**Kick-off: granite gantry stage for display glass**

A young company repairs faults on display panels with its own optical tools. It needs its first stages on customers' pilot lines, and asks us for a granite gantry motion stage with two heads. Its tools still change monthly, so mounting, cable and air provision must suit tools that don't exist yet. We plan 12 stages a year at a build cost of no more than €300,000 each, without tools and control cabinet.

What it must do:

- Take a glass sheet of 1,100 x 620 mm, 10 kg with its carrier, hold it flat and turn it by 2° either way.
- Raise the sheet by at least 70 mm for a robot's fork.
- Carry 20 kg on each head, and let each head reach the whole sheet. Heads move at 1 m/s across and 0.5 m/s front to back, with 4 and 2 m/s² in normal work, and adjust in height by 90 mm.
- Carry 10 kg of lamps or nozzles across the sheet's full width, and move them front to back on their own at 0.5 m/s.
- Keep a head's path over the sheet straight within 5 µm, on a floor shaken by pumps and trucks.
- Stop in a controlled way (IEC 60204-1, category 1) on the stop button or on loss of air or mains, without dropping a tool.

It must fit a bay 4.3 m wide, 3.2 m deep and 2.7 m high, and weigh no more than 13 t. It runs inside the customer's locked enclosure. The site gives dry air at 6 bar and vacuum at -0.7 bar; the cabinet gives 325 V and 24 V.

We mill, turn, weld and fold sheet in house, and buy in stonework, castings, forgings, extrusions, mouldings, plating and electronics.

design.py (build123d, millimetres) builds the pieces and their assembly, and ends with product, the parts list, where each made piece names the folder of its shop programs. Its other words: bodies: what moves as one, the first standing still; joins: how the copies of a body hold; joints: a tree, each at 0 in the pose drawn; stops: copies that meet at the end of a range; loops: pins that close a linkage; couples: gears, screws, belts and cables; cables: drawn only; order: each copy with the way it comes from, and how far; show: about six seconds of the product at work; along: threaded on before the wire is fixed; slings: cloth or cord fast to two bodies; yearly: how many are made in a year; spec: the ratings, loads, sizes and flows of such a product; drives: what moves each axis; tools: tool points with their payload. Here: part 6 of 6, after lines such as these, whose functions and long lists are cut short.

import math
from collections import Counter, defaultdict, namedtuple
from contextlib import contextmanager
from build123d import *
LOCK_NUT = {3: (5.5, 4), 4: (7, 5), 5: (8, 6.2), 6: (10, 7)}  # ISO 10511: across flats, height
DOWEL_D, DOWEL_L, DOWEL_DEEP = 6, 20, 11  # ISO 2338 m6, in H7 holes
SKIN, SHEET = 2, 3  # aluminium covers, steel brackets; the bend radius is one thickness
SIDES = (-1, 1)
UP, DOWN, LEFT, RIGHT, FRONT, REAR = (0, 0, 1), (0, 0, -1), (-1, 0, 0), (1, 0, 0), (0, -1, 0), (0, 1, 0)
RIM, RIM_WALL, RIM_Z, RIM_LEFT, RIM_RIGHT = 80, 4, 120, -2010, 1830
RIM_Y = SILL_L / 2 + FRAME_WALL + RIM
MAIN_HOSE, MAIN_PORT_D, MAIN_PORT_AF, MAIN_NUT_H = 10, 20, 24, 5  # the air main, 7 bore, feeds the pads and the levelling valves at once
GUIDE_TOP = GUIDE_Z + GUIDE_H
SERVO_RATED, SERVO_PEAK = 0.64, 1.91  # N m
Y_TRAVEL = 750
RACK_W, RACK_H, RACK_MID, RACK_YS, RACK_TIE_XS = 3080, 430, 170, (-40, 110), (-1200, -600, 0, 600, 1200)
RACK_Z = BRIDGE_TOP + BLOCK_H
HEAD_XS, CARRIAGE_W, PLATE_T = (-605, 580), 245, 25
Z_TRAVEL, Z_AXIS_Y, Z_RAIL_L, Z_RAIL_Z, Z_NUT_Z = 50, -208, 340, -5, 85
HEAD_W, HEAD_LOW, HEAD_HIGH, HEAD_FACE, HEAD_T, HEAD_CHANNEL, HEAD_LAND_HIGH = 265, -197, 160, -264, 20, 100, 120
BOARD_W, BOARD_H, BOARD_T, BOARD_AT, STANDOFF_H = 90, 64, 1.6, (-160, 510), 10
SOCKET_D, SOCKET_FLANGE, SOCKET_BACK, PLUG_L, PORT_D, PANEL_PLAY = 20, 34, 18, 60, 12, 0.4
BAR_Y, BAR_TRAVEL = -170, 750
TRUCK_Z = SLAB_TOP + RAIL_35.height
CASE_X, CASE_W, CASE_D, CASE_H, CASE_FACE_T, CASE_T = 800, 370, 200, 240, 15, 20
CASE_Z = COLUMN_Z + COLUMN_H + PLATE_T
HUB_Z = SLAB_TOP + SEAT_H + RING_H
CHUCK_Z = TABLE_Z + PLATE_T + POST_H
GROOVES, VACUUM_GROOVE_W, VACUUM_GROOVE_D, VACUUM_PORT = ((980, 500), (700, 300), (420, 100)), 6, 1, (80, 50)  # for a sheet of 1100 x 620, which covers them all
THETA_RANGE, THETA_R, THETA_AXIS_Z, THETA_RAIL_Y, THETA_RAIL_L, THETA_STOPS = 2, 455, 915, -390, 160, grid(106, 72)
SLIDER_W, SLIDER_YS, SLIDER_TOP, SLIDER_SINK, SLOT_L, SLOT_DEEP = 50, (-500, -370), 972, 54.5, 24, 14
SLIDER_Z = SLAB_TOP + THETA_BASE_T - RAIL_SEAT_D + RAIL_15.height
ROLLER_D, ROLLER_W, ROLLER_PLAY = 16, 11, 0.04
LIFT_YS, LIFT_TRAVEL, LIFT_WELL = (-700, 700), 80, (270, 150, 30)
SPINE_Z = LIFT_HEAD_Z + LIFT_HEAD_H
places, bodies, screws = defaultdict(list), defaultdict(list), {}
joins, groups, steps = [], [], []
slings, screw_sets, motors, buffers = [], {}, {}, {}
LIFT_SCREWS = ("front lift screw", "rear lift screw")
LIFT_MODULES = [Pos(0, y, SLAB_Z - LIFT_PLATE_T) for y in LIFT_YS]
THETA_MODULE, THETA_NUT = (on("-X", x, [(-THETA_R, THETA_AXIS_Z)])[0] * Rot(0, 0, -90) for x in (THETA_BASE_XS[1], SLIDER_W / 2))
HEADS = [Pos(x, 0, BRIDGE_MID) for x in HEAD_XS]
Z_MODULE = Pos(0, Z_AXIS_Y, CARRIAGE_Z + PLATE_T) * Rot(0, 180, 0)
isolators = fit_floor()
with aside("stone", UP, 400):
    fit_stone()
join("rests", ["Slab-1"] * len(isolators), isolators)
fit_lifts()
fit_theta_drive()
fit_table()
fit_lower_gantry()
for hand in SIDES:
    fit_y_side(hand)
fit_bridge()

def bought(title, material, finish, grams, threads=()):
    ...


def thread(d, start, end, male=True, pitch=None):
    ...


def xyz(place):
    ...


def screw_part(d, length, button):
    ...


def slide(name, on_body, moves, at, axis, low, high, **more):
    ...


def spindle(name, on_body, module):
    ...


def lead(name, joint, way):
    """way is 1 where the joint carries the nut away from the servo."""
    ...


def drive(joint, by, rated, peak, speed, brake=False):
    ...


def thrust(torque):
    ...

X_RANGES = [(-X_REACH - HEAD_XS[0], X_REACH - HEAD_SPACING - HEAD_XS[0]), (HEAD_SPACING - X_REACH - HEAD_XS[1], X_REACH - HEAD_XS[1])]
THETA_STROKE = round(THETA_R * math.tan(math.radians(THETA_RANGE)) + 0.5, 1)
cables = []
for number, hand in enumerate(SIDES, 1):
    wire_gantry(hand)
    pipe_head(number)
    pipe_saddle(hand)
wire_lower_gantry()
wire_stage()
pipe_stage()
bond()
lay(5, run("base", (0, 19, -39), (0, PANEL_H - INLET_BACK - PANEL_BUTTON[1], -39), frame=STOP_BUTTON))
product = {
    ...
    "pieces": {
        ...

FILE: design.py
        "Main air port": bought(f"push-in bulkhead union M{MAIN_PORT_D}, {MAIN_HOSE} mm tube, 10 bar", "brass", "nickel", 60, [thread(MAIN_PORT_D, 0, -SOCKET_BACK, pitch=1)]),
        "Main port nut": bought(f"hex lock nut M{MAIN_PORT_D}x1, {MAIN_PORT_AF} across flats, {MAIN_NUT_H} high", "brass", "nickel", 8, [thread(MAIN_PORT_D, 0, MAIN_NUT_H, False, 1)]),
        "Air port": bought("push-in bulkhead union M12, 6 mm tube, 10 bar", "brass", "nickel", 22, [thread(PORT_D, 0, -SOCKET_BACK, pitch=1.5)]),
        "Port nut": bought("hex lock nut M12x1.5, 15 across flats, 2.8 high", "brass", "nickel", 2, [thread(PORT_D, 0, 2.8, False, 1.5)]),
        "Port plug": bought("blanking plug for 6 mm push-in fittings", "PA6", "#c0283c plastic", 2),
        "Vacuum fitting": bought("push-in pneumatic fitting M6, 6 mm tube, straight, 10 bar", "brass", "nickel", 8, [thread(6, 0, -5)]),
        "Stop button": bought("emergency stop mushroom head for a 22 mm hole, twist release", "PA6", "red plastic", 25, [thread(22, 0, -13, pitch=1)]),
        "Stop contacts": bought("emergency stop contact block with fixing ring, 2 NC, 24 V 3 A", "PA6", "black plastic", 30, [thread(22, -SKIN, -13, False, 1)]),
        "Standoff": bought("brass board spacer M3 x 10, male and female", "brass", "brass", 2, [thread(3, 0, -6), thread(3, STANDOFF_H, STANDOFF_H - 6, False)]),
        "Dowel": {"bought": f"ISO2338 {DOWEL_D}x{DOWEL_L}"},
        "M10 washer": {"bought": "ISO7089 M10", "finish": "stainless steel"},
        "M12 washer": bought("heavy washer DIN 7349 M12, 13 x 30 x 6", "steel", "zinc steel", 27),
        "M16 washer": bought("heavy washer DIN 7349 M16, 17 x 40 x 6", "steel", "zinc steel", 48),
        **{f"M{d} lock nut": {"bought": f"ISO10511 M{d}", "finish": "zinc steel"} for d in LOCK_NUT},
        **{name: screw_part(*size) for name, size in screws.items()},
    },
    "bodies": dict(bodies),
    "joins": joins,
    "joints": [
        slide("Y", "base", "bridge", (0, 0, GUIDE_TOP), REAR, -Y_TRAVEL, Y_TRAVEL, lifts_off=True),  # weight and the motors' pull preload the saddles' pads
        slide("X1", "bridge", "head 1", xyz(HEADS[0]), RIGHT, *X_RANGES[0], after={"X2": X_RANGES[1][1]}),
        slide("X2", "bridge", "head 2", xyz(HEADS[1]), RIGHT, *X_RANGES[1], after={"X1": X_RANGES[0][0]}),
        *[slide(f"Z{n}", f"head {n}", f"slide {n}", xyz(HEADS[n - 1] * Pos(0, Z_AXIS_Y, 0)), UP, -Z_TRAVEL, Z_TRAVEL) for n in (1, 2)],
        slide("bar", "base", "bar", (0, BAR_Y, TRUCK_Z), REAR, -BAR_TRAVEL - BAR_Y, BAR_TRAVEL - BAR_Y),
        {"name": "theta", "type": "hinge", "on": "base", "moves": "table", "at": [0, 0, HUB_Z], "axis": list(UP), "range": [-THETA_RANGE, THETA_RANGE]},
        slide("theta slider", "base", "theta slider", (0, THETA_RAIL_Y, SLIDER_Z), RIGHT, -THETA_STROKE, THETA_STROKE),
        slide("lift", "base", "lift", (0, 0, SPINE_Z), UP, 0, LIFT_TRAVEL),
        *[spindle(f"Z{n} screw", f"head {n}", HEADS[n - 1] * Z_MODULE) for n in (1, 2)],
        spindle("theta screw", "base", THETA_MODULE),
        *[spindle(name, "base", module) for name, module in zip(LIFT_SCREWS, LIFT_MODULES)],
    ],
    "stops": [
        *[{"joint": "Y", "at": s * Y_TRAVEL, "between": ["Saddle-1", f"Shock absorber-{2 + s}"]} for s in SIDES],
        {"joint": "X1", "at": X_RANGES[0][0], "between": ["Top plate-1", buffers[-1]]},
        {"joint": "X1", "at": X_RANGES[0][1], "between": [buffers["head 1"], "Top plate-2"]},
        {"joint": "X2", "at": X_RANGES[1][0], "between": ["Top plate-2", buffers["head 1"]]},
        {"joint": "X2", "at": X_RANGES[1][1], "between": ["Top plate-2", buffers[1]]},
        {"joint": "lift", "at": 0, "between": ["Shaft collar-1", "Lift guide plate-1"]},
        {"joint": "lift", "at": LIFT_TRAVEL, "between": ["Shaft collar-3", "Lift drive plate-1"]},
    ],
    "loops": [{"between": ["theta slider", "table"], "type": "slot", "at": [0, -THETA_R, SLIDER_TOP - ROLLER_W / 2], "axis": list(UP), "along": list(REAR)}],
    "couples": [lead("Z1 screw", "Z1", -1), lead("Z2 screw", "Z2", -1), lead("theta screw", "theta slider", -1), *[lead(name, "lift", 1) for name in LIFT_SCREWS]],
    "slings": slings,
    "drives": [
        drive("Y", "Y -1", 2 * 1200, 2 * 2370, 500),  # the right motor, with a drive of its own, gives half of this
        *[drive(f"X{n}", f"X{n}", 350, 900, 1000) for n in (1, 2)],
        *[drive(f"Z{n}", f"Z{n} screw", thrust(SERVO_RATED), thrust(SERVO_PEAK), 50, True) for n in (1, 2)],
        drive("bar", "bar -1", 2 * 350, 2 * 900, 500),  # likewise two motors
        drive("theta", "theta screw", thrust(SERVO_RATED) * THETA_R // 1000, thrust(SERVO_PEAK) * THETA_R // 1000, 2, True),
        drive("lift", LIFT_SCREWS[0], 2 * thrust(SERVO_RATED), 2 * thrust(SERVO_PEAK), 30, True),  # the rear servo follows the front one by its drive and gives half of this
    ],
    "tools": [
        *[{"on": f"Head plate-{n}", "at": xyz(HEADS[n - 1] * Pos(0, HEAD_FACE, HEAD_LOW)), "payload_kg": 20} for n in (1, 2)],
        {"on": "Bar-1", "at": [0, BAR_Y, CASE_Z + CASE_H], "payload_kg": 10},
        {"on": "Chuck-1", "at": [0, 0, CHUCK_Z + PLATE_T], "payload_kg": 10},
    ],
    # The cabinet, which is left out, holds a 20 A main breaker, the controller, eleven drives with a fuse each, the safety controller, six coil-shorting contactors,
    # a 24 V buffer, the vacuum valve and an air valve that shuts without current.
    # It plugs into six inlets on the rear deck, in which each cable has a module of its own: 1 power and 2 signals of table, lift and bar; 3, 5 gantry power, and in 5 the bar's tool socket; 4, 6 gantry signals.
    # Rails: 325 V DC bus, 30 A, inside the cabinet; 24 V, 10 A, for brakes, sensors, tools and head boards; 5 V, 0.5 A, made on each head board,
    # and 5 V, 0.5 A, from each drive's feedback port; dry air at 6 bar, regulated to 5.5, and vacuum at -0.7 bar on the panel's two ports.
    # Air: 110 normal litres a minute for the forty-four pads, and 150 to 280 more for the levelling valves while the bridge travels; the main brings both to the regulator, and what the bar's nozzles draw comes on top.
    # Y1, Y2 coils: a 15 A drive each (11 A peak), 4 x 1.5 mm2 and a pair for the thermal switch, inlets 3 and 5; their read heads: the same drives, inlets 4 and 6.
    # X1, X2 coils: a 10 A drive each (8 A peak), 4 x 1 mm2, inlets 3 and 5, by the Y and X carriers.
    # Z1, Z2 servos: a 6 A drive each (4.6 A peak) with a 24 V, 0.4 A brake output, 6 x 0.75 mm2, inlets 3 and 5; their encoders: inlets 4 and 6.
    # Head boards: 24 V fused at 1 A, inlets 4 and 6; each feeds its read head and Hall module and passes their signals and limits to the X drive.
    # The heads' proximity switch hangs on the left head's board; its socket on the right head's board is spare.
    # Y3, Y4 coils: a 10 A drive and a cable each, 4 x 1 mm2 and a thermal pair, inlet 1, by the bar carrier to a six-pole plug on its own case bracket;
    # their read heads: a cable and a plug each, inlet 2. The zone switch on the left case bracket: 24 V, inlet 2.
    # The Y and bar coils have no Hall sensors: their drives find the phase by a small move at power-up.
    # Theta servo and brake (inlet 1), its encoder and the ring's read head (inlet 2): a 6 A drive, three cables to the stage bracket.
    # Lift servos and brakes: a 6 A drive and a cable each to the junction box, inlet 1; their encoders, sheet sensors and pressure switch (24 V inputs): one trunk, inlet 2.
    # Tool sockets of towers and end boxes: 24 V and signals only, a cable to each row, inlets 4 and 6. One air port on each tower is live; the others are spare.
    # Tool socket of the left case bracket: 24 V and signals only, inlet 5; its air port is live, from ahead of the receiver. The right case bracket's are spare.
    # Earth: a core in every motor and tool cable, and a wire to the studs on panel, deck, trays, stage bracket, case brackets and white frame.
    # Stop button: two channels to the safety controller, inlet 6. It, loss of air or mains and 0.3 of skew in Y start a stop of category 1 (IEC 60204-1, SS1):
    # The contactors drop with the torque, or at once if a drive fails, and short the six linear coils, which alone halts Y and X in about 100 mm.
    # The air valve shuts last. Behind its check valve the receiver floats the pads for 4 s more; then they settle at rest, and hold bridge and heads by friction.
    # The heads' switch, the zone switch and the limits, 60 before each buffer, stop their axes under power; nearer than that they only creep, at 50 mm/s.
    # With tools fitted, the bar works behind the heads and never passes under them: the controller keeps it at least 60 behind the bridge's middle, and the zone switch backs this up.
    # The stage runs only inside its buyer's enclosure, whose stop buttons join the same two channels and whose doors stay locked until all stands still
    "cables": cables,
    "order": groups + steps,
    "show": [
        {"move": {"Y": 650, "bar": 900, "lift": LIFT_TRAVEL}, "seconds": 1.5},
        {"move": {"lift": 0}, "seconds": 0.6},
        {"move": {"theta": THETA_RANGE, "Y": -20, "bar": 230, "X1": 150, "X2": -130}, "seconds": 1.2},
        {"move": {"Z1": -Z_TRAVEL, "Z2": -Z_TRAVEL}, "seconds": 0.5},
        {"move": {"X1": 750, "X2": -100}, "seconds": 0.8},
        {"move": {"Y": 500, "bar": 750}, "seconds": 0.9},
        {"move": {"X1": 100, "X2": -750}, "seconds": 0.8},
        {"move": {"Z1": Z_TRAVEL, "Z2": Z_TRAVEL, "theta": -THETA_RANGE}, "seconds": 0.5},
        {"move": {"Y": -250, "X1": 0, "X2": 0, "Z1": 0, "Z2": 0, "bar": 0, "theta": 0}, "seconds": 1.2},
    ],
    "spec": {
        "grams": 11_300_000,
        "size": [RIM_RIGHT - RIM_LEFT, 2 * RIM_Y, RACK_Z + RACK_H],
        "flows": [{"of": "air", "bar": 0.7, "in": [*VACUUM_PORT, CHUCK_Z + PLATE_T - 2], "out": [*VACUUM_PORT, CHUCK_Z - 17], "bore": 3}],  # the chuck's vacuum
    },
}
